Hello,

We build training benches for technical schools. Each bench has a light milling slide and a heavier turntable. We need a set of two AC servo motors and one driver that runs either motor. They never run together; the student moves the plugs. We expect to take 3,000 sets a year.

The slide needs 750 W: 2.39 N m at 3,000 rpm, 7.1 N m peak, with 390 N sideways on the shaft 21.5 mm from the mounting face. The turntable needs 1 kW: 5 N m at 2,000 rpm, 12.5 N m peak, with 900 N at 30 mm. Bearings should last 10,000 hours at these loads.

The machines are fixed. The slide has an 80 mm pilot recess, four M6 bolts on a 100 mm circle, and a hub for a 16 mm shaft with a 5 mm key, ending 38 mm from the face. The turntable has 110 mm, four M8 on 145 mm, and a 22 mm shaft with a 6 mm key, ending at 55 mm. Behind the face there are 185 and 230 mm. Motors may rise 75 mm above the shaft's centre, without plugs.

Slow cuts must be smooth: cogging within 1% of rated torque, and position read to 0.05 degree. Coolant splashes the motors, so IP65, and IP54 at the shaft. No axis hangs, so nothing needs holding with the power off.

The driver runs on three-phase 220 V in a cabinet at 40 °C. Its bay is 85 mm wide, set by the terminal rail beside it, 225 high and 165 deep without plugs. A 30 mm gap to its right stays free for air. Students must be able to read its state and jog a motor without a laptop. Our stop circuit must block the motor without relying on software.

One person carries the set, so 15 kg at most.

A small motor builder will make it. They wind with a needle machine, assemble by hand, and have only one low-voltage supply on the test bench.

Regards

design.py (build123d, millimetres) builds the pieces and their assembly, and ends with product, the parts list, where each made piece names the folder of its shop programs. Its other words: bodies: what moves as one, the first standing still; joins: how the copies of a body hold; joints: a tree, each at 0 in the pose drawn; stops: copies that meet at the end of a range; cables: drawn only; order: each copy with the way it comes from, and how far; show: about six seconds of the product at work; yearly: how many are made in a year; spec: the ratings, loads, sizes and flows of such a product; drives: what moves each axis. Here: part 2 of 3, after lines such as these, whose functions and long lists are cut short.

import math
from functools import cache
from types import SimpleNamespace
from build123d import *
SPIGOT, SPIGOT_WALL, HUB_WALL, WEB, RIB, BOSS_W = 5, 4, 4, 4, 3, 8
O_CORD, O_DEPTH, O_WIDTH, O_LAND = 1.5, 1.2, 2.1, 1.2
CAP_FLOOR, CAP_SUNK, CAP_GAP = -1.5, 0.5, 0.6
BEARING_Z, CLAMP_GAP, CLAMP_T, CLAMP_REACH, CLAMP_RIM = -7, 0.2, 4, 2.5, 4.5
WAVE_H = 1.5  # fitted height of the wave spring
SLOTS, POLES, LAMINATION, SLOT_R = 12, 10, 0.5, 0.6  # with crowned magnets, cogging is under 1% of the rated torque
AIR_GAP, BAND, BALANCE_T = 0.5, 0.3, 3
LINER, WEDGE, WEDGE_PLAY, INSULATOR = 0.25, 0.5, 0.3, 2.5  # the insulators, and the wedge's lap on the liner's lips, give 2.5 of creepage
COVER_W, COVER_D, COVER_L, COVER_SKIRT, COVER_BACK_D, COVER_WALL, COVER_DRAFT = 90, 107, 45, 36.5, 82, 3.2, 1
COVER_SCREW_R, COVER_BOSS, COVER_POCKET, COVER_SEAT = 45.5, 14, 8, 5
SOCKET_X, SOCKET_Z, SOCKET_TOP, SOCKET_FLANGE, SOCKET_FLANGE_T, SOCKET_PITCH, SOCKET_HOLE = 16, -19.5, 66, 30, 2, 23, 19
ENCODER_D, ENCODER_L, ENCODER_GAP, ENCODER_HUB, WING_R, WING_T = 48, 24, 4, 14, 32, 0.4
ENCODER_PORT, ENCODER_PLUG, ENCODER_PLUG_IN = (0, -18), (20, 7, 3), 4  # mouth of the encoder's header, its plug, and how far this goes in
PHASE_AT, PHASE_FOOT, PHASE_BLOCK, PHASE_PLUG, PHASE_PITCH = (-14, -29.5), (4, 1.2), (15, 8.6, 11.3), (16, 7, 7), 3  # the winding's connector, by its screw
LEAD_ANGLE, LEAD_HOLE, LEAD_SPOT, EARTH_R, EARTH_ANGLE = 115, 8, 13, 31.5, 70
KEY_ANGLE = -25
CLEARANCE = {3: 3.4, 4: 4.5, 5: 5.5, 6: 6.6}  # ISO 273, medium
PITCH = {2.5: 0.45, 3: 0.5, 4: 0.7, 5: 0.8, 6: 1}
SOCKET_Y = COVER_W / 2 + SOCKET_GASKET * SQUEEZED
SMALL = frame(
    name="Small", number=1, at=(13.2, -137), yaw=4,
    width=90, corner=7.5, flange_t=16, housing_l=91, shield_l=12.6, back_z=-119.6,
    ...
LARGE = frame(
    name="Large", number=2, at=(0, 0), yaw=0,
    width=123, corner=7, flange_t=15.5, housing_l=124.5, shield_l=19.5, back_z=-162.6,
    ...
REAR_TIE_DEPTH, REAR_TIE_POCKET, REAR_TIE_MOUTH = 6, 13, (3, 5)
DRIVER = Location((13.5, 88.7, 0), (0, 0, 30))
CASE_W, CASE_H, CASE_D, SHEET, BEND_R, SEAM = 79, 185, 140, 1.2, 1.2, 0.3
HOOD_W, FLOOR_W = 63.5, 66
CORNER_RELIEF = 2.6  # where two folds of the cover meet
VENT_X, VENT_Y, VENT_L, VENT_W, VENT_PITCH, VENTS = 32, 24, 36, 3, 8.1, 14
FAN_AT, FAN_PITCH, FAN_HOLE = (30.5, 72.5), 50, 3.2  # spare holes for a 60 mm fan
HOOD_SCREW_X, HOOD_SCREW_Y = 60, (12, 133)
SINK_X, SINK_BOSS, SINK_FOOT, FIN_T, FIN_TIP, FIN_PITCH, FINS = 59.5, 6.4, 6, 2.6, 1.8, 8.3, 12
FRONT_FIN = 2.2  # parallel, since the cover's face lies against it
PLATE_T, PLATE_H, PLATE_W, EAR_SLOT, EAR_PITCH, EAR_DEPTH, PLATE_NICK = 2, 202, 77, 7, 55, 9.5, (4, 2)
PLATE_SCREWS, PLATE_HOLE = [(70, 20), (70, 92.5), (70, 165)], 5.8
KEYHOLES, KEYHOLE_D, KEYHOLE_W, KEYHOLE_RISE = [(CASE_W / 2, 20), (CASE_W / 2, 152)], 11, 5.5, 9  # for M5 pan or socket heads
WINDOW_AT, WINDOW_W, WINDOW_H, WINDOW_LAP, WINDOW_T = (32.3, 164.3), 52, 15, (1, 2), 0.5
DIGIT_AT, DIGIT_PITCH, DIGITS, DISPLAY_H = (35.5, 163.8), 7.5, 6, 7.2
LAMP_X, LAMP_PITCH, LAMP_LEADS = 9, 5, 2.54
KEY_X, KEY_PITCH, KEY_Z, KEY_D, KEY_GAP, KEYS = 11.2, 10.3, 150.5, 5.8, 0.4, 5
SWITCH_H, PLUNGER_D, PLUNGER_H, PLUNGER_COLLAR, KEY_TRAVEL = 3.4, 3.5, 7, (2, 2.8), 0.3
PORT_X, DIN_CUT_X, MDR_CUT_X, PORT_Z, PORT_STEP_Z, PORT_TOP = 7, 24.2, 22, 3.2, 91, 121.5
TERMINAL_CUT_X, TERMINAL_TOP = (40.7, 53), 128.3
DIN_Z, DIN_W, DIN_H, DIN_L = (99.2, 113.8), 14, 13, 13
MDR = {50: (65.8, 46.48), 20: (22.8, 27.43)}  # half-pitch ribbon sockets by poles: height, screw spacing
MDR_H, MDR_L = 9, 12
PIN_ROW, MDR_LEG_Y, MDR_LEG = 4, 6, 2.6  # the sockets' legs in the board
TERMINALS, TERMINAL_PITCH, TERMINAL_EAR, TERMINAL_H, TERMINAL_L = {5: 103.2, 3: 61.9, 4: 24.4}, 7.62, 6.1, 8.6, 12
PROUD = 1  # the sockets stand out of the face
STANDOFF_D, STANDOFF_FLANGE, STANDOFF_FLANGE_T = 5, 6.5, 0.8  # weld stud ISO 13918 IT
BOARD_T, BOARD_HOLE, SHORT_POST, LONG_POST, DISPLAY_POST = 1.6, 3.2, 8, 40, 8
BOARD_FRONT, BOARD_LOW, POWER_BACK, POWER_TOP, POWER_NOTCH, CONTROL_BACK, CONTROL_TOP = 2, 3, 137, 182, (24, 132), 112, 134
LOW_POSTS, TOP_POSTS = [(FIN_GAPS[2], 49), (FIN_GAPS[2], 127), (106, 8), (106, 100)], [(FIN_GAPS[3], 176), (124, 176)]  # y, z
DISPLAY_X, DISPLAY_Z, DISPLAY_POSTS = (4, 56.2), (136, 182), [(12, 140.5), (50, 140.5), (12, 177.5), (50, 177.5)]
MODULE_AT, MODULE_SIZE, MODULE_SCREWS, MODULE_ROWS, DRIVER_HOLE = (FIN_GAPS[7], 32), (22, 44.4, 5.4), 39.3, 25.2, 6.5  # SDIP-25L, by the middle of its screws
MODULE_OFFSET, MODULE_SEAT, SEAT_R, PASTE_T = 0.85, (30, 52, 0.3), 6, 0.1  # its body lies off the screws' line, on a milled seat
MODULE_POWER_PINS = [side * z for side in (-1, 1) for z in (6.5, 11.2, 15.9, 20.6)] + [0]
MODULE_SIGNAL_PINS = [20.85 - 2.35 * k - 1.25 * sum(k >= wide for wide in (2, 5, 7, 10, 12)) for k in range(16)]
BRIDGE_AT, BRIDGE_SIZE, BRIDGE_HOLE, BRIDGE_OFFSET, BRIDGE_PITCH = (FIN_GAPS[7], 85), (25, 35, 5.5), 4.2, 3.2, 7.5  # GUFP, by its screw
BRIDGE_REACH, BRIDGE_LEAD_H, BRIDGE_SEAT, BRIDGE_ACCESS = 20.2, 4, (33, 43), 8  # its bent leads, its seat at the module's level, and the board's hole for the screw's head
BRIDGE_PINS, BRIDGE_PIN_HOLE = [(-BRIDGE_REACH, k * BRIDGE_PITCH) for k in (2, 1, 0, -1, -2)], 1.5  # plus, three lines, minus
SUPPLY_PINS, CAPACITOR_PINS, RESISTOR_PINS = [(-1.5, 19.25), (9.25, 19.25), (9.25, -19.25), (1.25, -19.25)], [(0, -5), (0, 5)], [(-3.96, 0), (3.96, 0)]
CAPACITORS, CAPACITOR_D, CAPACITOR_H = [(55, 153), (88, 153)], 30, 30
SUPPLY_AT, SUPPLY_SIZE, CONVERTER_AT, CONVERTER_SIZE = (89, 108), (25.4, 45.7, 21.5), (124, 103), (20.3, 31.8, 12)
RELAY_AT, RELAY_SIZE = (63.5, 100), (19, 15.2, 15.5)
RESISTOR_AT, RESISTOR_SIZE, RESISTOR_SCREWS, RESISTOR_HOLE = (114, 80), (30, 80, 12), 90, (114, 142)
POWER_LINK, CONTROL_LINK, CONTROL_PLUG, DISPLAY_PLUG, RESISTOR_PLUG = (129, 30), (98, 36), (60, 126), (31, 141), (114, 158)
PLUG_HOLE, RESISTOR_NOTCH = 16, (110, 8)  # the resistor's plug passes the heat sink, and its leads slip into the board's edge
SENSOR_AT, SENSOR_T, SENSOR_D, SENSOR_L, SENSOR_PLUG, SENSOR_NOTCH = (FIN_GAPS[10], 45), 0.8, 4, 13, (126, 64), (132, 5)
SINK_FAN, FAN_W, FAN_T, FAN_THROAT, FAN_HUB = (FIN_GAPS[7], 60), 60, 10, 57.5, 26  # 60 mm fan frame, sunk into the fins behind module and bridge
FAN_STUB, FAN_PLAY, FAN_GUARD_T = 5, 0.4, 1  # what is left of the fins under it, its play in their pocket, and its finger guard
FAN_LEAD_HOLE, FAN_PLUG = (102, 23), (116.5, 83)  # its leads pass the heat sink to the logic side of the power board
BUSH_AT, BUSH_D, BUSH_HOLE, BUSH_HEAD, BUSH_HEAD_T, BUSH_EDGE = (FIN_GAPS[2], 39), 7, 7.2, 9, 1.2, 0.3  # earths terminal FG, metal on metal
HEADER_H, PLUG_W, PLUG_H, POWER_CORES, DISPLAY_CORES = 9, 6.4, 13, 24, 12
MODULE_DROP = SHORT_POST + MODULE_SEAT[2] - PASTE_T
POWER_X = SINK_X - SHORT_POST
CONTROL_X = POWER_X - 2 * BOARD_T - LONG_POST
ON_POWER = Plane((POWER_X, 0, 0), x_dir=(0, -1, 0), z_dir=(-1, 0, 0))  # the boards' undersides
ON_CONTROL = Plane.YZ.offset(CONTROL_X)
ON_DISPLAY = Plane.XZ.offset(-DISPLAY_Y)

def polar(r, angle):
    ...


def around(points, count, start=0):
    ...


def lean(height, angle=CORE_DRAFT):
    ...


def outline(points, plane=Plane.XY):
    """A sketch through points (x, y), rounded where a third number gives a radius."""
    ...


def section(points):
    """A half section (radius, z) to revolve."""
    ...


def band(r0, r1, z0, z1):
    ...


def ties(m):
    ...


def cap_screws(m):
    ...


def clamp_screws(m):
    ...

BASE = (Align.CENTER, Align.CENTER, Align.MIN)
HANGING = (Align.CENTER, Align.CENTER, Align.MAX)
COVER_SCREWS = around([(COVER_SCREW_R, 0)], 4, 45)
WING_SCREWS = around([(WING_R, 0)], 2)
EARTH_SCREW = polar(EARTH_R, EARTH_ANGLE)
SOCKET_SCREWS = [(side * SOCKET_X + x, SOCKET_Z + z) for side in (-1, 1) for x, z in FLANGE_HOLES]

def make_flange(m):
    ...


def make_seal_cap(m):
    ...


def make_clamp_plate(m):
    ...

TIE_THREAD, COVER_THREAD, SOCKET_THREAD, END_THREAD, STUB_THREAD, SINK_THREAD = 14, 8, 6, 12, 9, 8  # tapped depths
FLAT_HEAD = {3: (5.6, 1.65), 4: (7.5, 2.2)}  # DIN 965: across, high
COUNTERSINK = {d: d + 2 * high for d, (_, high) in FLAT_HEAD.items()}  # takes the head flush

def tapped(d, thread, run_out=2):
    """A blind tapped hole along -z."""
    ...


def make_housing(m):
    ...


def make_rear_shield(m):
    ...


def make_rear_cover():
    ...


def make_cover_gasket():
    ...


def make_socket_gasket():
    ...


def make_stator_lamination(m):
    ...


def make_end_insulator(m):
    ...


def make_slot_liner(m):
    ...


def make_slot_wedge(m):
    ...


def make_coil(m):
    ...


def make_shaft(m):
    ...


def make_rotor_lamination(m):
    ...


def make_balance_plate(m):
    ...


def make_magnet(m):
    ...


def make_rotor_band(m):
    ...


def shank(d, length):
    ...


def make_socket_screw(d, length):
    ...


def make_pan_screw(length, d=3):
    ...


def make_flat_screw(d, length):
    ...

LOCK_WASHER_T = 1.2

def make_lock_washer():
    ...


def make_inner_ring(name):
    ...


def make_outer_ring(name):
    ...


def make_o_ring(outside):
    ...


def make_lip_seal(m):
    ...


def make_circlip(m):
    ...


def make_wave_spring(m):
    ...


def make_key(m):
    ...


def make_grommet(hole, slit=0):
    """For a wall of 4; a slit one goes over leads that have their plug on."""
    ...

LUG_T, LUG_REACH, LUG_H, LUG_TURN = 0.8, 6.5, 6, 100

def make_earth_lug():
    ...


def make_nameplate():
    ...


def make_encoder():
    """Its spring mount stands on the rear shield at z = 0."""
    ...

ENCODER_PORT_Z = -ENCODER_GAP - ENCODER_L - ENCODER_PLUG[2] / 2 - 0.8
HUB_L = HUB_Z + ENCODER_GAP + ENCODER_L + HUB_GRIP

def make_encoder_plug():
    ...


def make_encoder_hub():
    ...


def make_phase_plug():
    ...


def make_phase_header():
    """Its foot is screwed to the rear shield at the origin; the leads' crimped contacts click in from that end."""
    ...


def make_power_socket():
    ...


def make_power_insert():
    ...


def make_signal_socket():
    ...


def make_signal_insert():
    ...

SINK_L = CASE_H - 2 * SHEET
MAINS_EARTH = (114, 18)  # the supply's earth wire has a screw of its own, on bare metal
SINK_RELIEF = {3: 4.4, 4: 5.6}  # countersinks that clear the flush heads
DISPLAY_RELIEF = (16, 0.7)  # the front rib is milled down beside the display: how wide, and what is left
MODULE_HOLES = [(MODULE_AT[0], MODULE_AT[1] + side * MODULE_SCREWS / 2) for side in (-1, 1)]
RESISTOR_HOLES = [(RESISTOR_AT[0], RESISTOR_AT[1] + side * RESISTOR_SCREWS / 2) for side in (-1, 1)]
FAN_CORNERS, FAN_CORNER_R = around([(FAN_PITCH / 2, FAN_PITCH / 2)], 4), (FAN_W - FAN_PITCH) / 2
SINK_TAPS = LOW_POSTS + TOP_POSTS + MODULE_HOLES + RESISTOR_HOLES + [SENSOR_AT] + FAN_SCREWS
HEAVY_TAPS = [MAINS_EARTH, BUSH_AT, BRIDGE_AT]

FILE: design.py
SINK_SEATS = {"module": (MODULE_AT, MODULE_SEAT[:2]), "bridge": ((BRIDGE_AT[0] - BRIDGE_OFFSET, BRIDGE_AT[1]), BRIDGE_SEAT)}
LAMPS = [(LAMP_X, WINDOW_AT[1] + k * LAMP_PITCH) for k in (1, 0, -1)]
KEY_PLACES = [(KEY_X + k * KEY_PITCH, KEY_Z) for k in range(KEYS)]


def sink_profile():
    """A wall with tapered fins, a foot for the rear plate and two ribs for the cover's screws."""
    taper, boss = (FIN_T - FIN_TIP) / 2, HOOD_SCREW_X - SINK_BOSS / 2
    points = [(SINK_X, SHEET, 0.5), (CASE_W, SHEET, 0.5), (CASE_W, SHEET + FRONT_FIN, 0.5), (HOOD_W, SHEET + FRONT_FIN, 1.5)]
    for k in range(1, FINS):
        y = SHEET + k * FIN_PITCH
        points += [(HOOD_W, y, 1.5), (CASE_W, y + taper, 0.5), (CASE_W, y + FIN_T - taper, 0.5), (HOOD_W, y + FIN_T, 1.5)]
    front, rear = (y - SINK_BOSS / 2 for y in HOOD_SCREW_Y)
    return points + [(HOOD_W, CASE_D - SINK_FOOT, 1.5), (CASE_W, CASE_D - SINK_FOOT, 0.5), (CASE_W, CASE_D, 0.5), (boss, CASE_D, 0.5), (boss, rear, 1.5), (SINK_X, rear, 0.5),
                     (SINK_X, front + SINK_BOSS, 0.5), (boss, front + SINK_BOSS, 1.5), (boss, front, 1.5), (SINK_X, front, 0.5)]


def make_heat_sink():
    with BuildPart() as sink:
        extrude(outline(sink_profile(), Plane.XY.offset(SHEET)), SINK_L)
        with BuildSketch(Plane.YZ.offset(SINK_X)):
            with Locations(*SINK_TAPS):
                Circle(3 / 2)
            with Locations(RESISTOR_HOLE):
                Circle(PLUG_HOLE / 2)
            with Locations(FAN_LEAD_HOLE):
                Circle(LEAD_HOLE / 2)
            with Locations(*HEAVY_TAPS):
                Circle(4 / 2)
        extrude(amount=HOOD_W - SINK_X + 2, mode=Mode.SUBTRACT)
        with BuildSketch(Plane.YZ.offset(SINK_X)):
            for at, size in SINK_SEATS.values():
                with Locations(at):
                    RectangleRounded(*size, SEAT_R)
        extrude(amount=MODULE_SEAT[2], mode=Mode.SUBTRACT)
        with BuildSketch(Plane.YZ.offset(HOOD_W + FAN_STUB)):  # the fan's pocket; its air leaves up and down the channels
            with Locations(SINK_FAN):
                Rectangle(FAN_W + FIN_PITCH, FAN_W + 2 * FAN_PLAY)
        extrude(amount=CASE_W - HOOD_W, mode=Mode.SUBTRACT)
        with Locations((SINK_X - DISPLAY_RELIEF[1], HOOD_SCREW_Y[0], DIGIT_AT[1])):
            Box(SINK_BOSS, 2 * SINK_BOSS, DISPLAY_RELIEF[0], align=(Align.MAX, Align.CENTER, Align.CENTER), mode=Mode.SUBTRACT)
        with BuildSketch(Plane.XZ.offset(-CASE_D)):
            with Locations(*PLATE_SCREWS):
                Circle(4 / 2)
        extrude(amount=SINK_FOOT + 1, mode=Mode.SUBTRACT)
        with Locations(*[Location((HOOD_SCREW_X, y, z), (turn, 0, 0)) for y in HOOD_SCREW_Y for z, turn in ((SHEET, 180), (CASE_H - SHEET, 0))]):
            add(tapped(3, SINK_THREAD), mode=Mode.SUBTRACT)
            Cone(0, SINK_RELIEF[3] / 2, SINK_RELIEF[3] / 2, align=HANGING, mode=Mode.SUBTRACT)
        with Locations(*[Location((x, CASE_D, z), (-90, 0, 0)) for x, z in PLATE_SCREWS]):
            Cone(0, SINK_RELIEF[4] / 2, SINK_RELIEF[4] / 2, align=HANGING, mode=Mode.SUBTRACT)
    return sink.part


def plate_face():
    with BuildSketch() as face:
        with Locations((CASE_W / 2, PLATE_H / 2)):
            RectangleRounded(PLATE_W, PLATE_H, 2)
        with Locations(*[((CASE_W + side * EAR_PITCH) / 2, PLATE_H) for side in (-1, 1)]):  # for M5 wall screws with washers
            SlotOverall(2 * EAR_DEPTH, EAR_SLOT, rotation=90, mode=Mode.SUBTRACT)
        with Locations(((CASE_W + PLATE_W) / 2, CASE_H + PLATE_NICK[1] / 2)):
            SlotOverall(2 * PLATE_NICK[0], PLATE_NICK[1], mode=Mode.SUBTRACT)
        with Locations(*KEYHOLES):  # it hangs on these while the top screws go in; the lower one takes the pull of the plugs
            Circle(KEYHOLE_D / 2, mode=Mode.SUBTRACT)
            with Locations((0, KEYHOLE_RISE / 2)):
                SlotCenterToCenter(KEYHOLE_RISE, KEYHOLE_W, rotation=90, mode=Mode.SUBTRACT)
    return face.sketch


def make_rear_plate():
    with BuildPart() as plate:
        extrude(plate_face(), PLATE_T)
        with Locations(*[Location((x, y, 0), (180, 0, 0)) for x, y in PLATE_SCREWS]):
            CounterSinkHole(PLATE_HOLE / 2, COUNTERSINK[4] / 2, counter_sink_angle=90)
    return plate.part


VENT_PLACES = [(VENT_X, VENT_Y + k * VENT_PITCH) for k in range(VENTS)]
FAN_HOLES = [(FAN_AT[0] + x, FAN_AT[1] + y) for x, y in around([(FAN_PITCH / 2, FAN_PITCH / 2)], 4)]
SUNK_HOLE = 4.6
FLUSH_SCREWS = [Location((HOOD_SCREW_X, y, 0), (180, 0, 0)) for y in HOOD_SCREW_Y]
OPENINGS = [((PORT_X, MDR_CUT_X), (PORT_Z, PORT_STEP_Z)), ((PORT_X, DIN_CUT_X), (PORT_STEP_Z, PORT_TOP)), (TERMINAL_CUT_X, (PORT_Z, TERMINAL_TOP)),
            tuple((at - size / 2, at + size / 2) for at, size in zip(WINDOW_AT, (WINDOW_W, WINDOW_H)))]  # in the face: from and to in x, and in z


def make_driver_cover():
    """One blank: face, top and floor are folded from the left side."""
    outer, top, front = BEND_R + SHEET, CASE_H - SHEET, SHEET + SEAM
    with BuildPart() as cover:
        extrude(outline([(FLOOR_W, 0), (FLOOR_W, SHEET), (SHEET, SHEET, BEND_R), (SHEET, top, BEND_R), (HOOD_W, top), (HOOD_W, CASE_H), (0, CASE_H, outer), (0, 0, outer)],
                        Plane.XZ.offset(-front)), front - CASE_D)
        Box(CORNER_RELIEF, CORNER_RELIEF, CASE_H, align=Align.MIN, mode=Mode.SUBTRACT)
        extrude(outline([(0, CORNER_RELIEF), (0, 0, outer), (CASE_W, 0), (CASE_W, SHEET), (SHEET, SHEET, BEND_R), (SHEET, CORNER_RELIEF)]), CASE_H)
        with Locations((0, 0, 0), (0, 0, CASE_H - CORNER_RELIEF)):
            Box(CORNER_RELIEF, CORNER_RELIEF, CORNER_RELIEF, align=Align.MIN, mode=Mode.SUBTRACT)
        with BuildSketch(Plane.XZ):
            for (left, right), (low, high) in OPENINGS:
                with Locations((left, low)):
                    Rectangle(right - left, high - low, align=Align.MIN)
            with Locations(*KEY_PLACES):
                Circle(KEY_D / 2 + KEY_GAP)
        extrude(amount=-SHEET, mode=Mode.SUBTRACT)
        with BuildSketch():  # vents in the top, and the same in the floor
            with Locations(*VENT_PLACES):
                SlotOverall(VENT_L, VENT_W)
        extrude(amount=CASE_H, mode=Mode.SUBTRACT)
        with BuildSketch(Plane.XY.offset(top)):
            with Locations(*FAN_HOLES):
                Circle(FAN_HOLE / 2)
            with Locations(*[(HOOD_SCREW_X, y) for y in HOOD_SCREW_Y]):
                Circle(CLEARANCE[3] / 2)
        extrude(amount=SHEET, mode=Mode.SUBTRACT)
        with Locations(*FLUSH_SCREWS):
            CounterSinkHole(SUNK_HOLE / 2, COUNTERSINK[3] / 2, SHEET, 90)
    return cover.part


def make_window():
    with BuildPart() as window:
        with BuildSketch():
            RectangleRounded(WINDOW_W + 2 * WINDOW_LAP[0], WINDOW_H + 2 * WINDOW_LAP[1], 1)
        extrude(amount=WINDOW_T)
    return window.part


KEY_SKIRT, KEY_BRIM, KEY_H = 2.2, 2.4, 5  # the brim keeps the cap captive behind the panel


def make_key_cap():
    r, bore = KEY_D / 2, (PLUNGER_D - 0.06) / 2
    with BuildPart() as cap:
        revolve(section([(bore + 0.3, 0), (r + 0.9, 0), (r + 0.9, KEY_BRIM), (r + 0.07, KEY_BRIM), (r, KEY_H, 0.6), (0, KEY_H), (0, KEY_SKIRT), (bore, KEY_SKIRT), (bore, 0.3)]), Axis.Z)
    return cap.part


# ---- Driver: boards ----
def lead_notch(z, floor, wide):
    return [(-POWER_BACK, z + wide / 2), (-floor, z + wide / 2, 2), (-floor, z - wide / 2, 2), (-POWER_BACK, z - wide / 2)]


POWER_OUTLINE = [(-BOARD_FRONT, BOARD_LOW), (-BOARD_FRONT, POWER_NOTCH[1]), (-POWER_NOTCH[0], POWER_NOTCH[1], 1), (-POWER_NOTCH[0], POWER_TOP), (-POWER_BACK, POWER_TOP),
                 *lead_notch(RESISTOR_HOLE[1], *RESISTOR_NOTCH), *lead_notch(SENSOR_PLUG[1], *SENSOR_NOTCH), (-POWER_BACK, BOARD_LOW)]
CONTROL_OUTLINE = [(BOARD_FRONT, BOARD_LOW), (CONTROL_BACK, BOARD_LOW), (CONTROL_BACK, CONTROL_TOP), (BOARD_FRONT, CONTROL_TOP)]
DISPLAY_OUTLINE = [(DISPLAY_X[0], DISPLAY_Z[0]), (DISPLAY_X[1], DISPLAY_Z[0]), (DISPLAY_X[1], DISPLAY_Z[1]), (DISPLAY_X[0], DISPLAY_Z[1])]


def make_power_board():
    with BuildPart() as board:
        extrude(outline(POWER_OUTLINE), BOARD_T)
        for places, d in ((LOW_POSTS + TOP_POSTS, BOARD_HOLE), (MODULE_HOLES, DRIVER_HOLE), ([BRIDGE_AT], BRIDGE_ACCESS), ([BUSH_AT], BUSH_HOLE)):
            with Locations(*[(-y, z) for y, z in places]):
                Hole(d / 2)
        for parts, pins, d in ((CAPACITORS, CAPACITOR_PINS, 2), ([SUPPLY_AT], SUPPLY_PINS, 1.5), ([RESISTOR_PLUG], RESISTOR_PINS, 1.7), ([BRIDGE_AT], BRIDGE_PINS, BRIDGE_PIN_HOLE),
                               ([MODULE_AT], [(-MODULE_OFFSET - MODULE_ROWS / 2, z) for z in MODULE_POWER_PINS], 1.5)):  # the heavy leads
            with Locations(*[(-y - dy, z + dz) for y, z in parts for dy, dz in pins]):
                Hole(d / 2)
    return board.part


def make_earth_bush():
    """Its head is soldered on the power board at z = 0; its foot stands on the heat sink, so that the screw squeezes no laminate."""
    r, head, bore, foot = BUSH_D / 2, BUSH_HEAD / 2, CLEARANCE[4] / 2, -BOARD_T - SHORT_POST
    with BuildPart() as bush:
        revolve(section([(bore, foot), (r - BUSH_EDGE, foot), (r, foot + BUSH_EDGE), (r, 0), (head, 0), (head, BUSH_HEAD_T), (bore, BUSH_HEAD_T)]), Axis.Z)
    return bush.part


def make_control_board():
    with BuildPart() as board:
        extrude(outline(CONTROL_OUTLINE), BOARD_T)
        with Locations(*LOW_POSTS):
            Hole(BOARD_HOLE / 2)
        with Locations(*[(MDR_LEG_Y, z + side * screws / 2) for z, screws in MDR.values() for side in (-1, 1)]):
            Hole(MDR_LEG / 2)
    return board.part


def make_display_board():
    with BuildPart() as board:
        extrude(outline(DISPLAY_OUTLINE), BOARD_T)
        with Locations(*DISPLAY_POSTS):
            Hole(BOARD_HOLE / 2)
        with Locations(*LAMPS), GridLocations(LAMP_LEADS, 0, 2, 1):
            Hole(0.9 / 2)
    return board.part


# ---- Driver: bought parts. Sockets have their face at z = 0 and their length along y ----
def terminal_ears(poles):
    return [side * ((poles - 1) * TERMINAL_PITCH / 2 + TERMINAL_EAR) for side in (-1, 1)]


def make_terminal_header(poles):
    with BuildPart() as header:
        Box(TERMINAL_H, 2 * terminal_ears(poles)[1] + 6, TERMINAL_L, align=HANGING)
        with BuildSketch():
            with Locations((0.7, 0)):
                Rectangle(5.2, poles * TERMINAL_PITCH - 2)
            with Locations((-1, 0)), GridLocations(0, TERMINAL_PITCH, 1, poles):
                Circle(2.3)
        extrude(amount=-8, mode=Mode.SUBTRACT)
        with Locations((0, 0, -8)), GridLocations(0, TERMINAL_PITCH, 1, poles):
            Box(1, 1, 6.5, align=BASE)
        with Locations(*[(0, y) for y in terminal_ears(poles)]):
            Hole(1.8, 5)
    return header.part


def make_terminal_nut():
    with BuildPart() as nut:
        revolve(band(2.5 / 2, 1.8, -5, -0.2), Axis.Z)
    return nut.part


def make_din_socket():
    with BuildPart() as shield:
        Box(DIN_H, DIN_W, DIN_L, align=HANGING)
        Hole(5, 9)
    return shield.part


def make_din_insert():
    with BuildPart() as insert:
        revolve(section([(0, -0.2), (4.1, -0.2), (4.1, -7), (5, -7), (5, -9), (0, -9)]), Axis.Z)
        with BuildSketch():
            with Locations(*[(x, y) for x, row in ((-2, (-2, 0, 2)), (0, (-2.6, -0.5, 2.6)), (2, (-1.3, 1.3))) for y in row]):
                Circle(0.5)
            with PolarLocations(4, 3, 60):
                Rectangle(1.2, 1.2)
        extrude(amount=-6, mode=Mode.SUBTRACT)
    return insert.part


def mdr_mouth(poles, inset, z):
    half, wide = MDR[poles][1] / 2 - 5.5 - inset, 3.4 - inset
    return outline([(-wide, 1 - half, 1.2), (wide, -half, 1.2), (wide, half, 1.2), (-wide, half - 1, 1.2)], Plane.XY.offset(z))


def make_mdr_socket(poles):
    screws = MDR[poles][1]
    with BuildPart() as shell:
        Box(MDR_H, screws + 5.8, MDR_L, align=HANGING)
        extrude(mdr_mouth(poles, 0, 0), 4)
        extrude(mdr_mouth(poles, 0.5, -2), 6, mode=Mode.SUBTRACT)
        with GridLocations(0, screws - 7.5, 1, 2):  # latch lugs
            Box(4, 1.2, 2, align=BASE)
        with GridLocations(0, screws, 1, 2):
            Hole(2.5 / 2, 5)
    return shell.part


def make_mdr_insert(poles):
    with BuildPart() as insert:
        extrude(mdr_mouth(poles, 0.5, -2), 5.4)
        Box(2, poles / 2 * 1.27 + 0.4, 4, align=BASE, mode=Mode.SUBTRACT)
    return insert.part


def make_display():
    with BuildPart() as display:
        Box(DIGITS * DIGIT_PITCH, 14, DISPLAY_H, align=BASE)
        with BuildSketch(Plane.XY.offset(DISPLAY_H)):  # seven segments and a point a digit
            with GridLocations(DIGIT_PITCH, 0, DIGITS, 1):
                with Locations(*[(lean(4.2, 6) * k, 4.2 * k) for k in (-1, 0, 1)]):
                    Rectangle(3.2, 0.8)
                with Locations(*[(x + lean(2.1, 6) * k, 2.1 * k) for x in (-2.2, 2.2) for k in (-1, 1)]):
                    Rectangle(0.8, 3.4, rotation=-6)
                with Locations((3, -4.3)):
                    Circle(0.4)
        extrude(amount=-0.3, mode=Mode.SUBTRACT)
    return display.part


def make_lamp():
    with BuildPart() as lamp:
        revolve(section([(0, 0), (1.9, 0), (1.9, 1), (1.5, 1), (1.5, 5.2, 1.4), (0, 5.2)]), Axis.Z)
        with GridLocations(LAMP_LEADS, 0, 2, 1):
            Box(0.5, 0.5, 4, align=HANGING)
    return lamp.part


def make_key_switch():
    with BuildPart() as switch:
        Box(6, 6, SWITCH_H, align=BASE)
        revolve(band(0, PLUNGER_D / 2 + 0.05, PLUNGER_COLLAR[1], SWITCH_H), Axis.Z, mode=Mode.SUBTRACT)
        with Locations((0, 0, PLUNGER_COLLAR[1])):
            Box(4.7, 4.7, PLUNGER_COLLAR[1] - PLUNGER_COLLAR[0] + KEY_TRAVEL, align=HANGING, mode=Mode.SUBTRACT)
    return switch.part


def make_key_plunger():
    with BuildPart() as plunger:
        revolve(band(0, PLUNGER_D / 2, PLUNGER_COLLAR[1], PLUNGER_H), Axis.Z)
        with Locations((0, 0, PLUNGER_COLLAR[1])):
            Box(4.6, 4.6, PLUNGER_COLLAR[1] - PLUNGER_COLLAR[0], align=HANGING)
    return plunger.part


def module_face():
    with BuildSketch() as face:
        with Locations((MODULE_OFFSET, 0)):
            Rectangle(*MODULE_SIZE[:2])
        with GridLocations(0, MODULE_SCREWS + 4, 1, 2):
            SlotCenterToCenter(4, CLEARANCE[3], rotation=90, mode=Mode.SUBTRACT)
    return face.sketch


def make_power_module():
    """Its cooling face is z = 0; two rows of leads rise to the board."""
    with BuildPart() as module:
        extrude(module_face(), MODULE_SIZE[2])
        for side, row in ((1, MODULE_POWER_PINS), (-1, MODULE_SIGNAL_PINS)):
            with Locations(*[(MODULE_OFFSET + side * MODULE_ROWS / 2, y, 3) for y in row]):
                Box(0.6, 1, MODULE_DROP - 3, align=BASE)
                with Locations((-side, 0)):
                    Box(2, 1, 0.6, align=BASE)
    return module.part


def make_heat_paste():
    with BuildPart() as film:
        extrude(module_face(), PASTE_T)
    return film.part


def bridge_face():
    with BuildSketch() as face:
        with Locations((BRIDGE_OFFSET, 0)):
            Rectangle(*BRIDGE_SIZE[:2])
        Circle(BRIDGE_HOLE / 2, mode=Mode.SUBTRACT)
    return face.sketch


def make_rectifier_bridge():
    """Its insulated cooling face is z = 0; five leads are bent up to the board."""
    with BuildPart() as bridge:
        extrude(bridge_face(), BRIDGE_SIZE[2])
        with Locations(*[(-y, z, BRIDGE_LEAD_H) for y, z in BRIDGE_PINS]):
            Box(BRIDGE_REACH - BRIDGE_OFFSET, 1, 0.5, align=(Align.MAX, Align.CENTER, Align.MIN))
            Box(0.5, 1, MODULE_DROP + BOARD_T - BRIDGE_LEAD_H + 1, align=BASE)
    return bridge.part


def make_bridge_paste():
    with BuildPart() as film:
        extrude(bridge_face(), PASTE_T)
    return film.part


def make_sink_sensor():
    """A thermistor potted in the barrel of a ring lug."""
    with BuildPart() as sensor:
        with BuildSketch():
            Circle(3.2)
            Rectangle(SENSOR_L, 3, align=(Align.MAX, Align.CENTER))
            Circle(BOARD_HOLE / 2, mode=Mode.SUBTRACT)
        extrude(amount=SENSOR_T)
        with BuildSketch(Plane.YZ.offset(-SENSOR_L)):
            with Locations((0, (SENSOR_T + SENSOR_D) / 2)):
                Circle(SENSOR_D / 2)
        extrude(amount=8)
    return sensor.part


XH_HEADER, XH_PLUG, XH_FLOOR = (7.4, 5.8, 7), (5.8, 4.1, 7.8), 2  # JST XH, two ways


def make_sensor_plug():
    with BuildPart() as plug:
        with Locations((0, 0, XH_FLOOR)):
            Box(*XH_PLUG, align=BASE)
            with Locations((0, XH_PLUG[1] / 2)):  # the key
                Box(3, 2, XH_HEADER[2] - XH_FLOOR, align=BASE)
    return plug.part


def make_sensor_header():
    with BuildPart() as header:
        Box(*XH_HEADER, align=BASE)
        add(make_sensor_plug(), mode=Mode.SUBTRACT)
    return header.part


def make_bus_capacitor():
    with BuildPart() as can:
        Cylinder(CAPACITOR_D / 2, CAPACITOR_H, align=BASE)
        fillet(can.edges().sort_by(Axis.Z)[-1], 1.5)
    return can.part


def make_potted_case(size):
    with BuildPart() as case:
        Box(*size, align=BASE)
        fillet(case.edges().filter_by(Axis.Z), 0.8)
    return case.part


def make_box_header(poles):
    long = poles / 2 * 2.54 + 7.6
    with BuildPart() as header:
        Box(9, long, HEADER_H, align=BASE)
        with Locations((0, 0, 2.5)):
            Box(PLUG_W, long - 2.4, HEADER_H, align=BASE, mode=Mode.SUBTRACT)
            with Locations((-4, 0)):  # keyway
                Box(3, 4.4, HEADER_H, align=BASE, mode=Mode.SUBTRACT)
    return header.part


def make_ribbon_plug(poles):
    with BuildPart() as plug:
        with Locations((0, 0, 2.5)):
            Box(PLUG_W, poles / 2 * 2.54 + 5.2, PLUG_H - 2.5, align=BASE)
            with Locations((-3.4, 0)):
                Box(1.4, 3.8, 6, align=BASE)
    return plug.part


RESISTOR_EAR, VH_W, VH_BASE, VH_H = 1.5, 11.8, 3.2, 16.5  # JST VH, three ways with the middle one empty


def make_resistor_header():
    with BuildPart() as header:
        Box(VH_W, 8.5, VH_BASE, align=BASE)
        with Locations(*RESISTOR_PINS):
            Box(1.14, 1.14, 10.9, align=BASE)
        with Locations((0, 3.65)):  # the wall that keys and latches the plug
            Box(VH_W - 3, 1.2, 9.4, align=BASE)
    return header.part

def make_resistor_plug():
    with BuildPart() as plug:
        with Locations((0, 0, VH_BASE)):
            Box(VH_W, 6, VH_H - VH_BASE, align=BASE)
            with Locations(*RESISTOR_PINS):
                Box(1.14, 1.14, 9, align=BASE, mode=Mode.SUBTRACT)
    return plug.part


def make_braking_resistor():
    with BuildPart() as resistor:
        Box(*RESISTOR_SIZE, align=BASE)
        chamfer(resistor.edges().filter_by(Axis.Y).group_by(Axis.Z)[-1], 2)
        Box(RESISTOR_SIZE[0], RESISTOR_SCREWS + 10, RESISTOR_EAR, align=BASE)
        with GridLocations(0, RESISTOR_SCREWS, 1, 2):
            Hole(CLEARANCE[3] / 2)
    return resistor.part


FAN_BACK, FAN_MOTOR, FAN_GAP, FAN_BLADES, BLADE_ANGLE = 1.2, (22, 8), 0.8, 9, 35  # the fan's struts, motor and impeller
FAN_GUARD_SLOT, FAN_GUARD_BAR, FAN_GUARD_RINGS = 4, 1.5, 3


def fan_face():
    with BuildSketch() as face:
        RectangleRounded(FAN_W, FAN_W, FAN_CORNER_R)
        with Locations(*FAN_CORNERS):
            Circle(CLEARANCE[3] / 2, mode=Mode.SUBTRACT)
    return face.sketch


def make_fan():
    """It blows toward z = 0, where four struts carry its motor."""
    with BuildPart() as fan:
        extrude(fan_face(), FAN_T)
        Hole(FAN_THROAT / 2)
        with BuildSketch():
            Circle(FAN_HUB / 2)
            with PolarLocations(0, 2, 45, 180):
                Rectangle(FAN_W, 3)
        extrude(amount=FAN_BACK)
        Cylinder(FAN_MOTOR[0] / 2, FAN_MOTOR[1], align=BASE)
    return fan.part


def make_fan_impeller():
    low, high, tip, bore, roof = FAN_BACK + FAN_GAP, FAN_T - FAN_GAP, FAN_THROAT / 2 - FAN_GAP, FAN_MOTOR[0] / 2 + 0.05, FAN_MOTOR[1] + 0.05
    with BuildPart() as impeller:
        for k in range(FAN_BLADES):
            with BuildSketch(Plane.YZ.rotated((0, 0, 360 * k / FAN_BLADES)).offset(bore)):
                with Locations((0, (low + high) / 2)):
                    Rectangle(10, 0.9, rotation=BLADE_ANGLE)
            extrude(amount=tip - bore + 1)
        Cylinder(tip, FAN_T, align=BASE, mode=Mode.INTERSECT)
        revolve(section([(bore, low), (FAN_HUB / 2, low), (FAN_HUB / 2, high), (0, high), (0, roof), (bore, roof)]), Axis.Z)
    return impeller.part


def make_fan_guard():
    with BuildPart() as guard:
        extrude(fan_face(), FAN_GUARD_T)
        with BuildSketch():
            for k in range(FAN_GUARD_RINGS):
                r = FAN_THROAT / 2 - 0.5 - k * (FAN_GUARD_SLOT + FAN_GUARD_BAR)
                Circle(r)
                Circle(r - FAN_GUARD_SLOT, mode=Mode.SUBTRACT)
            with PolarLocations(0, 2, 45, 180):
                Rectangle(FAN_W, 2 * FAN_GUARD_BAR, mode=Mode.SUBTRACT)
        extrude(amount=FAN_GUARD_T, mode=Mode.SUBTRACT)
    return guard.part


PH_HEADER, PH_PLUG, PH_FLOOR = (5.9, 4.5, 6), (4.7, 3.3, 6.3), 1.7  # JST PH, two ways; the thermistor's plug doesn't fit it


def make_fan_plug():
    with BuildPart() as plug:
        with Locations((0, 0, PH_FLOOR)):
            Box(*PH_PLUG, align=BASE)
            with Locations((0, PH_PLUG[1] / 2)):  # the key
                Box(1, PH_HEADER[1] - PH_PLUG[1], PH_HEADER[2] - PH_FLOOR, align=BASE)
    return plug.part


def make_fan_header():
    with BuildPart() as header:
        Box(*PH_HEADER, align=BASE)
        add(make_fan_plug(), mode=Mode.SUBTRACT)
    return header.part


POST_STUD, POST_THREAD = {SHORT_POST: 4, LONG_POST: 6}, 6


def make_post(length):
    """A hexagon spacer, M3 male below and female above."""
    with BuildPart() as post:
        with BuildSketch():
            RegularPolygon(5 / 2, 6, major_radius=False)
        extrude(amount=length)
        revolve(section([(0, 0), (1.5, 0), *shank(3, POST_STUD[length])]), Axis.Z)
        with Locations((0, 0, length)):
            Hole(3 / 2, POST_THREAD)
    return post.part


def make_weld_standoff():
    with BuildPart() as standoff:
        Cylinder(STANDOFF_FLANGE / 2, STANDOFF_FLANGE_T, align=BASE)
        Cylinder(STANDOFF_D / 2, DISPLAY_POST, align=BASE)
        with Locations((0, 0, DISPLAY_POST)):
            Hole(3 / 2, POST_THREAD)
    return standoff.part


# ---- Placing ----
MOTORS = (SMALL, LARGE)
FLIP = Rot(180, 0, 0)
UPRIGHT = Rot(-90, 0, 0)
ACROSS = Rot(0, 0, 90)
FACE = DRIVER * Plane.XZ.location
POWER, CONTROL, DISPLAY = (DRIVER * plane.location for plane in (ON_POWER, ON_CONTROL, ON_DISPLAY))
FIN_SIDE = DRIVER * Plane.YZ.offset(HOOD_W).location
TERMINAL_X, MDR_X, DIN_X = POWER_X - BOARD_T - TERMINAL_H / 2, CONTROL_X + BOARD_T + MDR_H / 2, CONTROL_X + BOARD_T + DIN_H / 2


def on(m, z=0, at=(0, 0), angle=0):
    return m.place * Location((*at, z), (0, 0, angle))


def on_pad(m, x, y=SOCKET_Y, z=SOCKET_Z):
    return on(m, m.cover_z + z, (x, y)) * UPRIGHT


def on_power(at, height=BOARD_T):
    return POWER * Pos(-at[0], at[1], height)


def in_ears(poles):
    return [FACE * Pos(TERMINAL_X, TERMINALS[poles] + ear, PROUD) for ear in terminal_ears(poles)]


def stacked(m):
    return [on(m, m.stack_end + k * LAMINATION) for k in range(m.sheets)]


def ringed(m, z, count, start=0):
    return [on(m, z, angle=start + 360 * k / count) for k in range(count)]


def copies(piece, places):
    return [place * piece for place in places]


O_MIDDLE = O_LAND + O_WIDTH / 2
SLOT_START = 180 / SLOTS
EARTH_POINTS = [on(m, m.back_z - LUG_T, EARTH_SCREW) * FLIP for m in MOTORS] + [FIN_SIDE * Pos(*MAINS_EARTH)]
ON_BUSH = on_power(BUSH_AT, BOARD_T + BUSH_HEAD_T)
ON_FINS = FIN_SIDE * Pos(*SINK_FAN, FAN_STUB)
POWER_LINKS = [on_power(POWER_LINK), CONTROL * Pos(*CONTROL_LINK, BOARD_T)]
DISPLAY_LINKS = [CONTROL * Pos(*CONTROL_PLUG, BOARD_T) * ACROSS, DISPLAY * Pos(*DISPLAY_PLUG) * FLIP * ACROSS]

if __name__ == "__main__":
    assembly = Compound(children=[
        on(SMALL) * make_flange(SMALL),  # Small flange-1
        on(SMALL) * make_seal_cap(SMALL),  # Small seal cap-1
        on(SMALL) * make_lip_seal(SMALL),  # Small lip seal-1
        on(SMALL, CAP_FLOOR - O_MIDDLE) * make_o_ring(SMALL.cap_boss),  # Small cap O ring-1
        on(SMALL, SMALL.clamp_z - CLAMP_T) * make_clamp_plate(SMALL),  # Small clamp plate-1
        on(SMALL) * make_housing(SMALL),  # Small housing-1
        on(SMALL) * make_rear_shield(SMALL),  # Small rear shield-1
        on(SMALL, -SMALL.flange_t - O_MIDDLE) * make_o_ring(SMALL.stator_d),  # Small front O ring-1
        on(SMALL, SMALL.shield_z + O_MIDDLE) * make_o_ring(SMALL.rear_spigot),  # Small rear O ring-1
        *copies(make_stator_lamination(SMALL), stacked(SMALL)),  # Small stator lamination
        *copies(make_end_insulator(SMALL), [on(SMALL, SMALL.stack_z), on(SMALL, SMALL.stack_end) * FLIP]),  # Small end insulator
        *copies(make_slot_liner(SMALL), ringed(SMALL, SMALL.stack_end - INSULATOR, SLOTS, SLOT_START)),  # Small slot liner
        *copies(make_slot_wedge(SMALL), [p * Location((SMALL.slot_in + LINER, 0, 0), (0, 90, 0)) for p in ringed(SMALL, SMALL.stack_mid, SLOTS, SLOT_START)]),  # Small slot wedge
        *copies(make_coil(SMALL), ringed(SMALL, SMALL.stack_mid, SLOTS)),  # Small stator coil
        on(SMALL, angle=KEY_ANGLE) * make_shaft(SMALL),  # Small shaft-1
        on(SMALL, SMALL.key_z, polar(SMALL.shaft_d / 2 - SMALL.key_depth, KEY_ANGLE), KEY_ANGLE) * make_key(SMALL),  # Small shaft key-1
        *copies(make_rotor_lamination(SMALL), stacked(SMALL)[::-1]),  # Small rotor lamination
        *copies(make_balance_plate(SMALL), [on(SMALL, SMALL.stack_z), on(SMALL, SMALL.stack_end - BALANCE_T)]),  # Small balance plate
        *copies(make_magnet(SMALL), ringed(SMALL, SMALL.stack_end + 0.1, POLES)),  # Small rotor magnet
        on(SMALL, SMALL.stack_end) * make_rotor_band(SMALL),  # Small rotor band-1
        on(SMALL, SMALL.clamp_z) * make_inner_ring(SMALL.front_bearing),  # Small front bearing inner-1
        on(SMALL, SMALL.clamp_z) * make_outer_ring(SMALL.front_bearing),  # Small front bearing outer-1
        on(SMALL, BEARING_Z) * make_circlip(SMALL),  # Small circlip-1
        on(SMALL, SMALL.rear_z) * make_inner_ring(SMALL.rear_bearing),  # Small rear bearing inner-1
        on(SMALL, SMALL.rear_z) * make_outer_ring(SMALL.rear_bearing),  # Small rear bearing outer-1
        on(SMALL, SMALL.rear_z - WAVE_H) * make_wave_spring(SMALL),  # Small wave washer-1
        *copies(make_socket_screw(SMALL.tie_d, SMALL.tie_l), [on(SMALL, -SMALL.tie_depth, p) for p in ties(SMALL)]),  # Small tie screw
        on(LARGE) * make_flange(LARGE),  # Large flange-1
        on(LARGE) * make_seal_cap(LARGE),  # Large seal cap-1
        on(LARGE) * make_lip_seal(LARGE),  # Large lip seal-1
        on(LARGE, CAP_FLOOR - O_MIDDLE) * make_o_ring(LARGE.cap_boss),  # Large cap O ring-1
        on(LARGE, LARGE.clamp_z - CLAMP_T) * make_clamp_plate(LARGE),  # Large clamp plate-1
        on(LARGE) * make_housing(LARGE),  # Large housing-1
        on(LARGE) * make_rear_shield(LARGE),  # Large rear shield-1
        on(LARGE, -LARGE.flange_t - O_MIDDLE) * make_o_ring(LARGE.stator_d),  # Large front O ring-1
        on(LARGE, LARGE.shield_z + O_MIDDLE) * make_o_ring(LARGE.rear_spigot),  # Large rear O ring-1
        *copies(make_stator_lamination(LARGE), stacked(LARGE)),  # Large stator lamination
        *copies(make_end_insulator(LARGE), [on(LARGE, LARGE.stack_z), on(LARGE, LARGE.stack_end) * FLIP]),  # Large end insulator
        *copies(make_slot_liner(LARGE), ringed(LARGE, LARGE.stack_end - INSULATOR, SLOTS, SLOT_START)),  # Large slot liner
        *copies(make_slot_wedge(LARGE), [p * Location((LARGE.slot_in + LINER, 0, 0), (0, 90, 0)) for p in ringed(LARGE, LARGE.stack_mid, SLOTS, SLOT_START)]),  # Large slot wedge
        *copies(make_coil(LARGE), ringed(LARGE, LARGE.stack_mid, SLOTS)),  # Large stator coil
        on(LARGE, angle=KEY_ANGLE) * make_shaft(LARGE),  # Large shaft-1
        on(LARGE, LARGE.key_z, polar(LARGE.shaft_d / 2 - LARGE.key_depth, KEY_ANGLE), KEY_ANGLE) * make_key(LARGE),  # Large shaft key-1
        *copies(make_rotor_lamination(LARGE), stacked(LARGE)[::-1]),  # Large rotor lamination
        *copies(make_balance_plate(LARGE), [on(LARGE, LARGE.stack_z), on(LARGE, LARGE.stack_end - BALANCE_T)]),  # Large balance plate
        *copies(make_magnet(LARGE), ringed(LARGE, LARGE.stack_end + 0.1, POLES)),  # Large rotor magnet
        on(LARGE, LARGE.stack_end) * make_rotor_band(LARGE),  # Large rotor band-1
        on(LARGE, LARGE.clamp_z) * make_inner_ring(LARGE.front_bearing),  # Large front bearing inner-1
        on(LARGE, LARGE.clamp_z) * make_outer_ring(LARGE.front_bearing),  # Large front bearing outer-1
        on(LARGE, BEARING_Z) * make_circlip(LARGE),  # Large circlip-1
        on(LARGE, LARGE.rear_z) * make_inner_ring(LARGE.rear_bearing),  # Large rear bearing inner-1
        on(LARGE, LARGE.rear_z) * make_outer_ring(LARGE.rear_bearing),  # Large rear bearing outer-1
        on(LARGE, LARGE.rear_z - WAVE_H) * make_wave_spring(LARGE),  # Large wave washer-1
        *copies(make_socket_screw(LARGE.tie_d, LARGE.tie_l), [on(LARGE, -LARGE.tie_depth, p) for p in ties(LARGE)]),  # Large tie screw
        *copies(make_socket_screw(LARGE.tie_d, LARGE.rear_tie_l), [on(LARGE, LARGE.shield_z - LARGE.shield_l + REAR_TIE_DEPTH, p) * FLIP for p in ties(LARGE)]),  # Large shield screw
        *copies(make_flat_screw(4, 12), [on(m, m.cap_z, p) for m in MOTORS for p in cap_screws(m)]),  # Cap screw
        *copies(make_pan_screw(16, 4), [on(m, m.clamp_z - CLAMP_T, p) * FLIP for m in MOTORS for p in clamp_screws(m)]),  # Clamp screw
        *copies(make_encoder(), [on(m, m.back_z) for m in MOTORS]),  # Encoder
        *copies(make_encoder_hub(), [on(m, m.stub_z) for m in MOTORS]),  # Encoder hub
        *copies(make_socket_screw(4, 20), [on(m, m.stub_z - HUB_L) * FLIP for m in MOTORS]),  # Hub screw
        *copies(make_pan_screw(4), [on(m, m.back_z - WING_T, p) * FLIP for m in MOTORS for p in WING_SCREWS]),  # Encoder screw
        *copies(make_encoder_plug(), [on(m, m.back_z + ENCODER_PORT_Z, ENCODER_PORT) for m in MOTORS]),  # Encoder plug
        *copies(make_phase_header(), [on(m, m.back_z, PHASE_AT) for m in MOTORS]),  # Phase header
        *copies(make_phase_plug(), [on(m, m.back_z, PHASE_AT) for m in MOTORS]),  # Phase plug
        *copies(make_pan_screw(5), [on(m, m.back_z - PHASE_FOOT[1], PHASE_AT) * FLIP for m in MOTORS]),  # Header screw
        *copies(make_earth_lug(), [on(m, m.back_z, EARTH_SCREW, EARTH_ANGLE + LUG_TURN) for m in MOTORS]),  # Earth lug
        *copies(make_lock_washer(), [*EARTH_POINTS, ON_BUSH]),  # Earth washer
        *copies(make_socket_screw(4, 6), [place * Pos(0, 0, LOCK_WASHER_T) for place in EARTH_POINTS]),  # Earth screw
        *copies(make_grommet(LEAD_HOLE), [on(m, m.back_z, polar(m.lead_r, LEAD_ANGLE)) for m in MOTORS]),  # Grommet
        *copies(make_cover_gasket(), [on(m, m.cover_z) for m in MOTORS]),  # Cover gasket
        *copies(make_rear_cover(), [on(m, m.cover_z) for m in MOTORS]),  # Rear cover
        *copies(make_socket_screw(4, 12), [on(m, m.cover_z - COVER_SEAT, p) * FLIP for m in MOTORS for p in COVER_SCREWS]),  # Cover screw
        *copies(make_socket_gasket(), [on_pad(m, x, COVER_W / 2) for m in MOTORS for x in (-SOCKET_X, SOCKET_X)]),  # Socket gasket
        *copies(make_power_socket(), [on_pad(m, -SOCKET_X) for m in MOTORS]),  # Power socket
        *copies(make_power_insert(), [on_pad(m, -SOCKET_X) for m in MOTORS]),  # Power socket insert
        *copies(make_signal_socket(), [on_pad(m, SOCKET_X) for m in MOTORS]),  # Signal socket
        *copies(make_signal_insert(), [on_pad(m, SOCKET_X) for m in MOTORS]),  # Signal socket insert
        *copies(make_pan_screw(8), [on_pad(m, x, SOCKET_Y + SOCKET_FLANGE_T, z) for m in MOTORS for x, z in SOCKET_SCREWS]),  # Socket screw
        *copies(make_nameplate(), [on(m, m.shield_z + m.housing_l / 2, (m.width / 2 - m.groove_h, 0)) for m in MOTORS]),  # Nameplate
        DRIVER * make_heat_sink(),  # Heat sink-1
        DRIVER * make_driver_cover(),  # Driver cover-1
        FACE * Pos(0, 0, -CASE_D - PLATE_T) * make_rear_plate(),  # Rear plate-1
        *copies(make_flat_screw(4, 8), [FACE * Pos(x, z, -CASE_D - PLATE_T) * FLIP for x, z in PLATE_SCREWS]),  # Plate screw
        *copies(make_pan_screw(8), [DRIVER * Pos(HOOD_SCREW_X, y, CASE_H) for y in HOOD_SCREW_Y]),  # Top screw
        *copies(make_flat_screw(3, 8), [DRIVER * place for place in FLUSH_SCREWS]),  # Flush screw
        *copies(make_weld_standoff(), [FACE * Pos(x, z, -SHEET) * FLIP for x, z in DISPLAY_POSTS]),  # Display standoff
        FACE * Pos(*WINDOW_AT, -SHEET - WINDOW_T) * make_window(),  # Window-1
        DISPLAY * make_display_board(),  # Display board-1
        DISPLAY * Pos(*DIGIT_AT, BOARD_T) * make_display(),  # Display-1
        *copies(make_lamp(), [DISPLAY * Pos(x, z, BOARD_T) for x, z in LAMPS]),  # Status lamp
        *copies(make_key_switch(), [DISPLAY * Pos(x, z, BOARD_T) for x, z in KEY_PLACES]),  # Key switch
        *copies(make_key_plunger(), [DISPLAY * Pos(x, z, BOARD_T) for x, z in KEY_PLACES]),  # Key plunger
        *copies(make_key_cap(), [DISPLAY * Pos(x, z, BOARD_T + PLUNGER_H - KEY_SKIRT) for x, z in KEY_PLACES]),  # Key cap
        *copies(make_pan_screw(6), [DISPLAY * Pos(x, z) * FLIP for x, z in DISPLAY_POSTS]),  # Display screw
        POWER * make_power_board(),  # Power board-1
        on_power(MODULE_AT, -MODULE_DROP) * make_power_module(),  # Power module-1
        on_power(MODULE_AT, -MODULE_DROP - PASTE_T) * make_heat_paste(),  # Heat paste-1
        *copies(make_pan_screw(10), [on_power(p, MODULE_SIZE[2] - MODULE_DROP) for p in MODULE_HOLES]),  # Module screw
        on_power(BRIDGE_AT, -MODULE_DROP) * make_rectifier_bridge(),  # Rectifier bridge-1
        on_power(BRIDGE_AT, -MODULE_DROP - PASTE_T) * make_bridge_paste(),  # Bridge paste-1
        on_power(BRIDGE_AT, BRIDGE_SIZE[2] - MODULE_DROP) * make_socket_screw(4, 10),  # Bridge screw-1
        on_power(SENSOR_AT, -SHORT_POST) * make_sink_sensor(),  # Sink sensor-1
        on_power(SENSOR_AT, SENSOR_T - SHORT_POST) * make_pan_screw(5),  # Sensor screw-1
        on_power(SENSOR_PLUG) * ACROSS * make_sensor_header(),  # Sensor header-1
        on_power(SENSOR_PLUG) * ACROSS * make_sensor_plug(),  # Sensor plug-1
        on_power(BUSH_AT) * make_earth_bush(),  # Earth bush-1
        ON_BUSH * Pos(0, 0, LOCK_WASHER_T) * make_socket_screw(4, 16),  # Bush screw-1
        *copies(make_bus_capacitor(), [on_power(p) for p in CAPACITORS]),  # Bus capacitor
        on_power(SUPPLY_AT) * make_potted_case(SUPPLY_SIZE),  # Gate supply-1
        on_power(CONVERTER_AT) * make_potted_case(CONVERTER_SIZE),  # Logic supply-1
        on_power(RELAY_AT) * make_potted_case(RELAY_SIZE),  # Precharge relay-1
        FACE * Pos(TERMINAL_X, TERMINALS[5], PROUD) * make_terminal_header(5),  # Mains terminal-1
        FACE * Pos(TERMINAL_X, TERMINALS[3], PROUD) * make_terminal_header(3),  # Resistor terminal-1
        FACE * Pos(TERMINAL_X, TERMINALS[4], PROUD) * make_terminal_header(4),  # Output terminal-1
        *copies(make_terminal_nut(), in_ears(5)),  # Mains terminal nut
        *copies(make_terminal_nut(), in_ears(3)),  # Resistor terminal nut
        *copies(make_terminal_nut(), in_ears(4)),  # Output terminal nut
        FIN_SIDE * Pos(*RESISTOR_AT) * make_braking_resistor(),  # Braking resistor-1
        FIN_SIDE * Pos(*RESISTOR_HOLE, -WEB) * make_grommet(PLUG_HOLE, 0.2),  # Resistor grommet-1
        *copies(make_pan_screw(5), [FIN_SIDE * Pos(y, z, RESISTOR_EAR) for y, z in RESISTOR_HOLES]),  # Resistor screw
        ON_FINS * make_fan(),  # Fan-1
        ON_FINS * make_fan_impeller(),  # Fan impeller-1
        ON_FINS * Pos(0, 0, FAN_T) * make_fan_guard(),  # Fan guard-1
        *copies(make_pan_screw(20), [ON_FINS * Pos(y, z, FAN_T + FAN_GUARD_T) for y, z in FAN_CORNERS]),  # Fan screw
        FIN_SIDE * Pos(*FAN_LEAD_HOLE, -WEB) * make_grommet(LEAD_HOLE, 0.2),  # Fan grommet-1
        *copies(make_post(SHORT_POST), [on_power(p, -SHORT_POST) for p in LOW_POSTS + TOP_POSTS]),  # Short post
        *copies(make_post(LONG_POST), [on_power(p) for p in LOW_POSTS]),  # Long post
        *copies(make_pan_screw(6), [on_power(p) for p in TOP_POSTS] + [CONTROL * Pos(y, z) * FLIP for y, z in LOW_POSTS]),  # Board screw
        CONTROL * make_control_board(),  # Control board-1
        *copies(make_din_socket(), [FACE * Pos(DIN_X, z, PROUD) for z in DIN_Z]),  # Serial socket
        *copies(make_din_insert(), [FACE * Pos(DIN_X, z, PROUD) for z in DIN_Z]),  # Serial socket insert
        FACE * Pos(MDR_X, MDR[50][0], PROUD) * make_mdr_socket(50),  # Command socket-1
        FACE * Pos(MDR_X, MDR[50][0], PROUD) * make_mdr_insert(50),  # Command socket insert-1
        FACE * Pos(MDR_X, MDR[20][0], PROUD) * make_mdr_socket(20),  # Feedback socket-1
        FACE * Pos(MDR_X, MDR[20][0], PROUD) * make_mdr_insert(20),  # Feedback socket insert-1
        *copies(make_box_header(POWER_CORES), POWER_LINKS),  # Power link header
        *copies(make_ribbon_plug(POWER_CORES), POWER_LINKS),  # Power link plug
        *copies(make_box_header(DISPLAY_CORES), DISPLAY_LINKS),  # Display link header
        *copies(make_ribbon_plug(DISPLAY_CORES), DISPLAY_LINKS),  # Display link plug
        on_power(RESISTOR_PLUG) * make_resistor_header(),  # Resistor header-1
        on_power(RESISTOR_PLUG) * make_resistor_plug(),  # Resistor plug-1
        on_power(FAN_PLUG) * make_fan_header(),  # Fan header-1
        on_power(FAN_PLUG) * make_fan_plug(),  # Fan plug-1
    ])


# ---- The product ----
def spot(place, *point):
    return [round(v, 3) for v in (place * Pos(*point)).position]


def way(place, *vector):
    return [round(v, 5) for v in (place * Pos(*vector)).position - place.position]


def many(piece, count, first=1):
    return [f"{piece}-{first + k}" for k in range(count)]


def own(m, piece, count=1):
    """Copies of a piece that only this motor has."""
    return many(f"{m.name} {piece}", count)


def shared(m, piece, count=1):
    """This motor's copies of a piece that both have."""
    return many(piece, count, (m.number - 1) * count + 1)


def made(name, material, finish, **more):
    return {name: {"folder": name.lower().replace(" ", "_"), "material": material, "finish": finish, **more}}


def bought(name, what, finish=None, material=None, grams=None, **more):
    given = {"finish": finish, "material": material, "grams": grams}
    return {name: {"bought": what, **{k: v for k, v in given.items() if v}, **more}}


def thread(d, start, end, male=False):
    return {"male": male, "d": d, "pitch": PITCH[d], "from": list(start), "to": list(end)}


def threads(d, places, start, end):
    return [thread(d, (x, y, start), (x, y, end)) for x, y in places]


def flat_screw(name, d, length, finish, extra=""):
    return bought(name, f"DIN 965 countersunk cross-head screw M{d}x{length}{extra}", finish, "steel", threads=[thread(d, (0, 0, -FLAT_HEAD[d][1]), (0, 0, -length), True)])


def post(name, length):
    return bought(name, f"hexagon spacer M3 x {length}, male-female", "brass", "brass",
                  threads=[thread(3, (0, 0, 0), (0, 0, -POST_STUD[length]), True), thread(3, (0, 0, length), (0, 0, length - POST_THREAD))])


BLACK, GREEN = "#141416 paint", "#7ed957 plastic"
ENCODER = f"hollow-shaft optical encoder 48 mm, 2500 lines with index and UVW tracks for {POLES} poles, 5 V, with slotted spring mount"
KEY_SWITCH, KEY_NAMES = f"tactile switch 6 x 6 x {PLUNGER_H} with snap dome, 12 V 50 mA", ("mode key", "set key", "shift key", "down key", "up key")
FAN = f"brushless axial fan {FAN_W} x {FAN_W} x {FAN_T}, 5 V 1.5 W, 30 m3/h, 42 Pa, with stall protection"
POWER_SOCKET, SIGNAL_SOCKET = "round flange socket M24, 4 poles, 500 V 25 A, IP65", "round flange socket M26, 15 pins, 5 A, IP65"
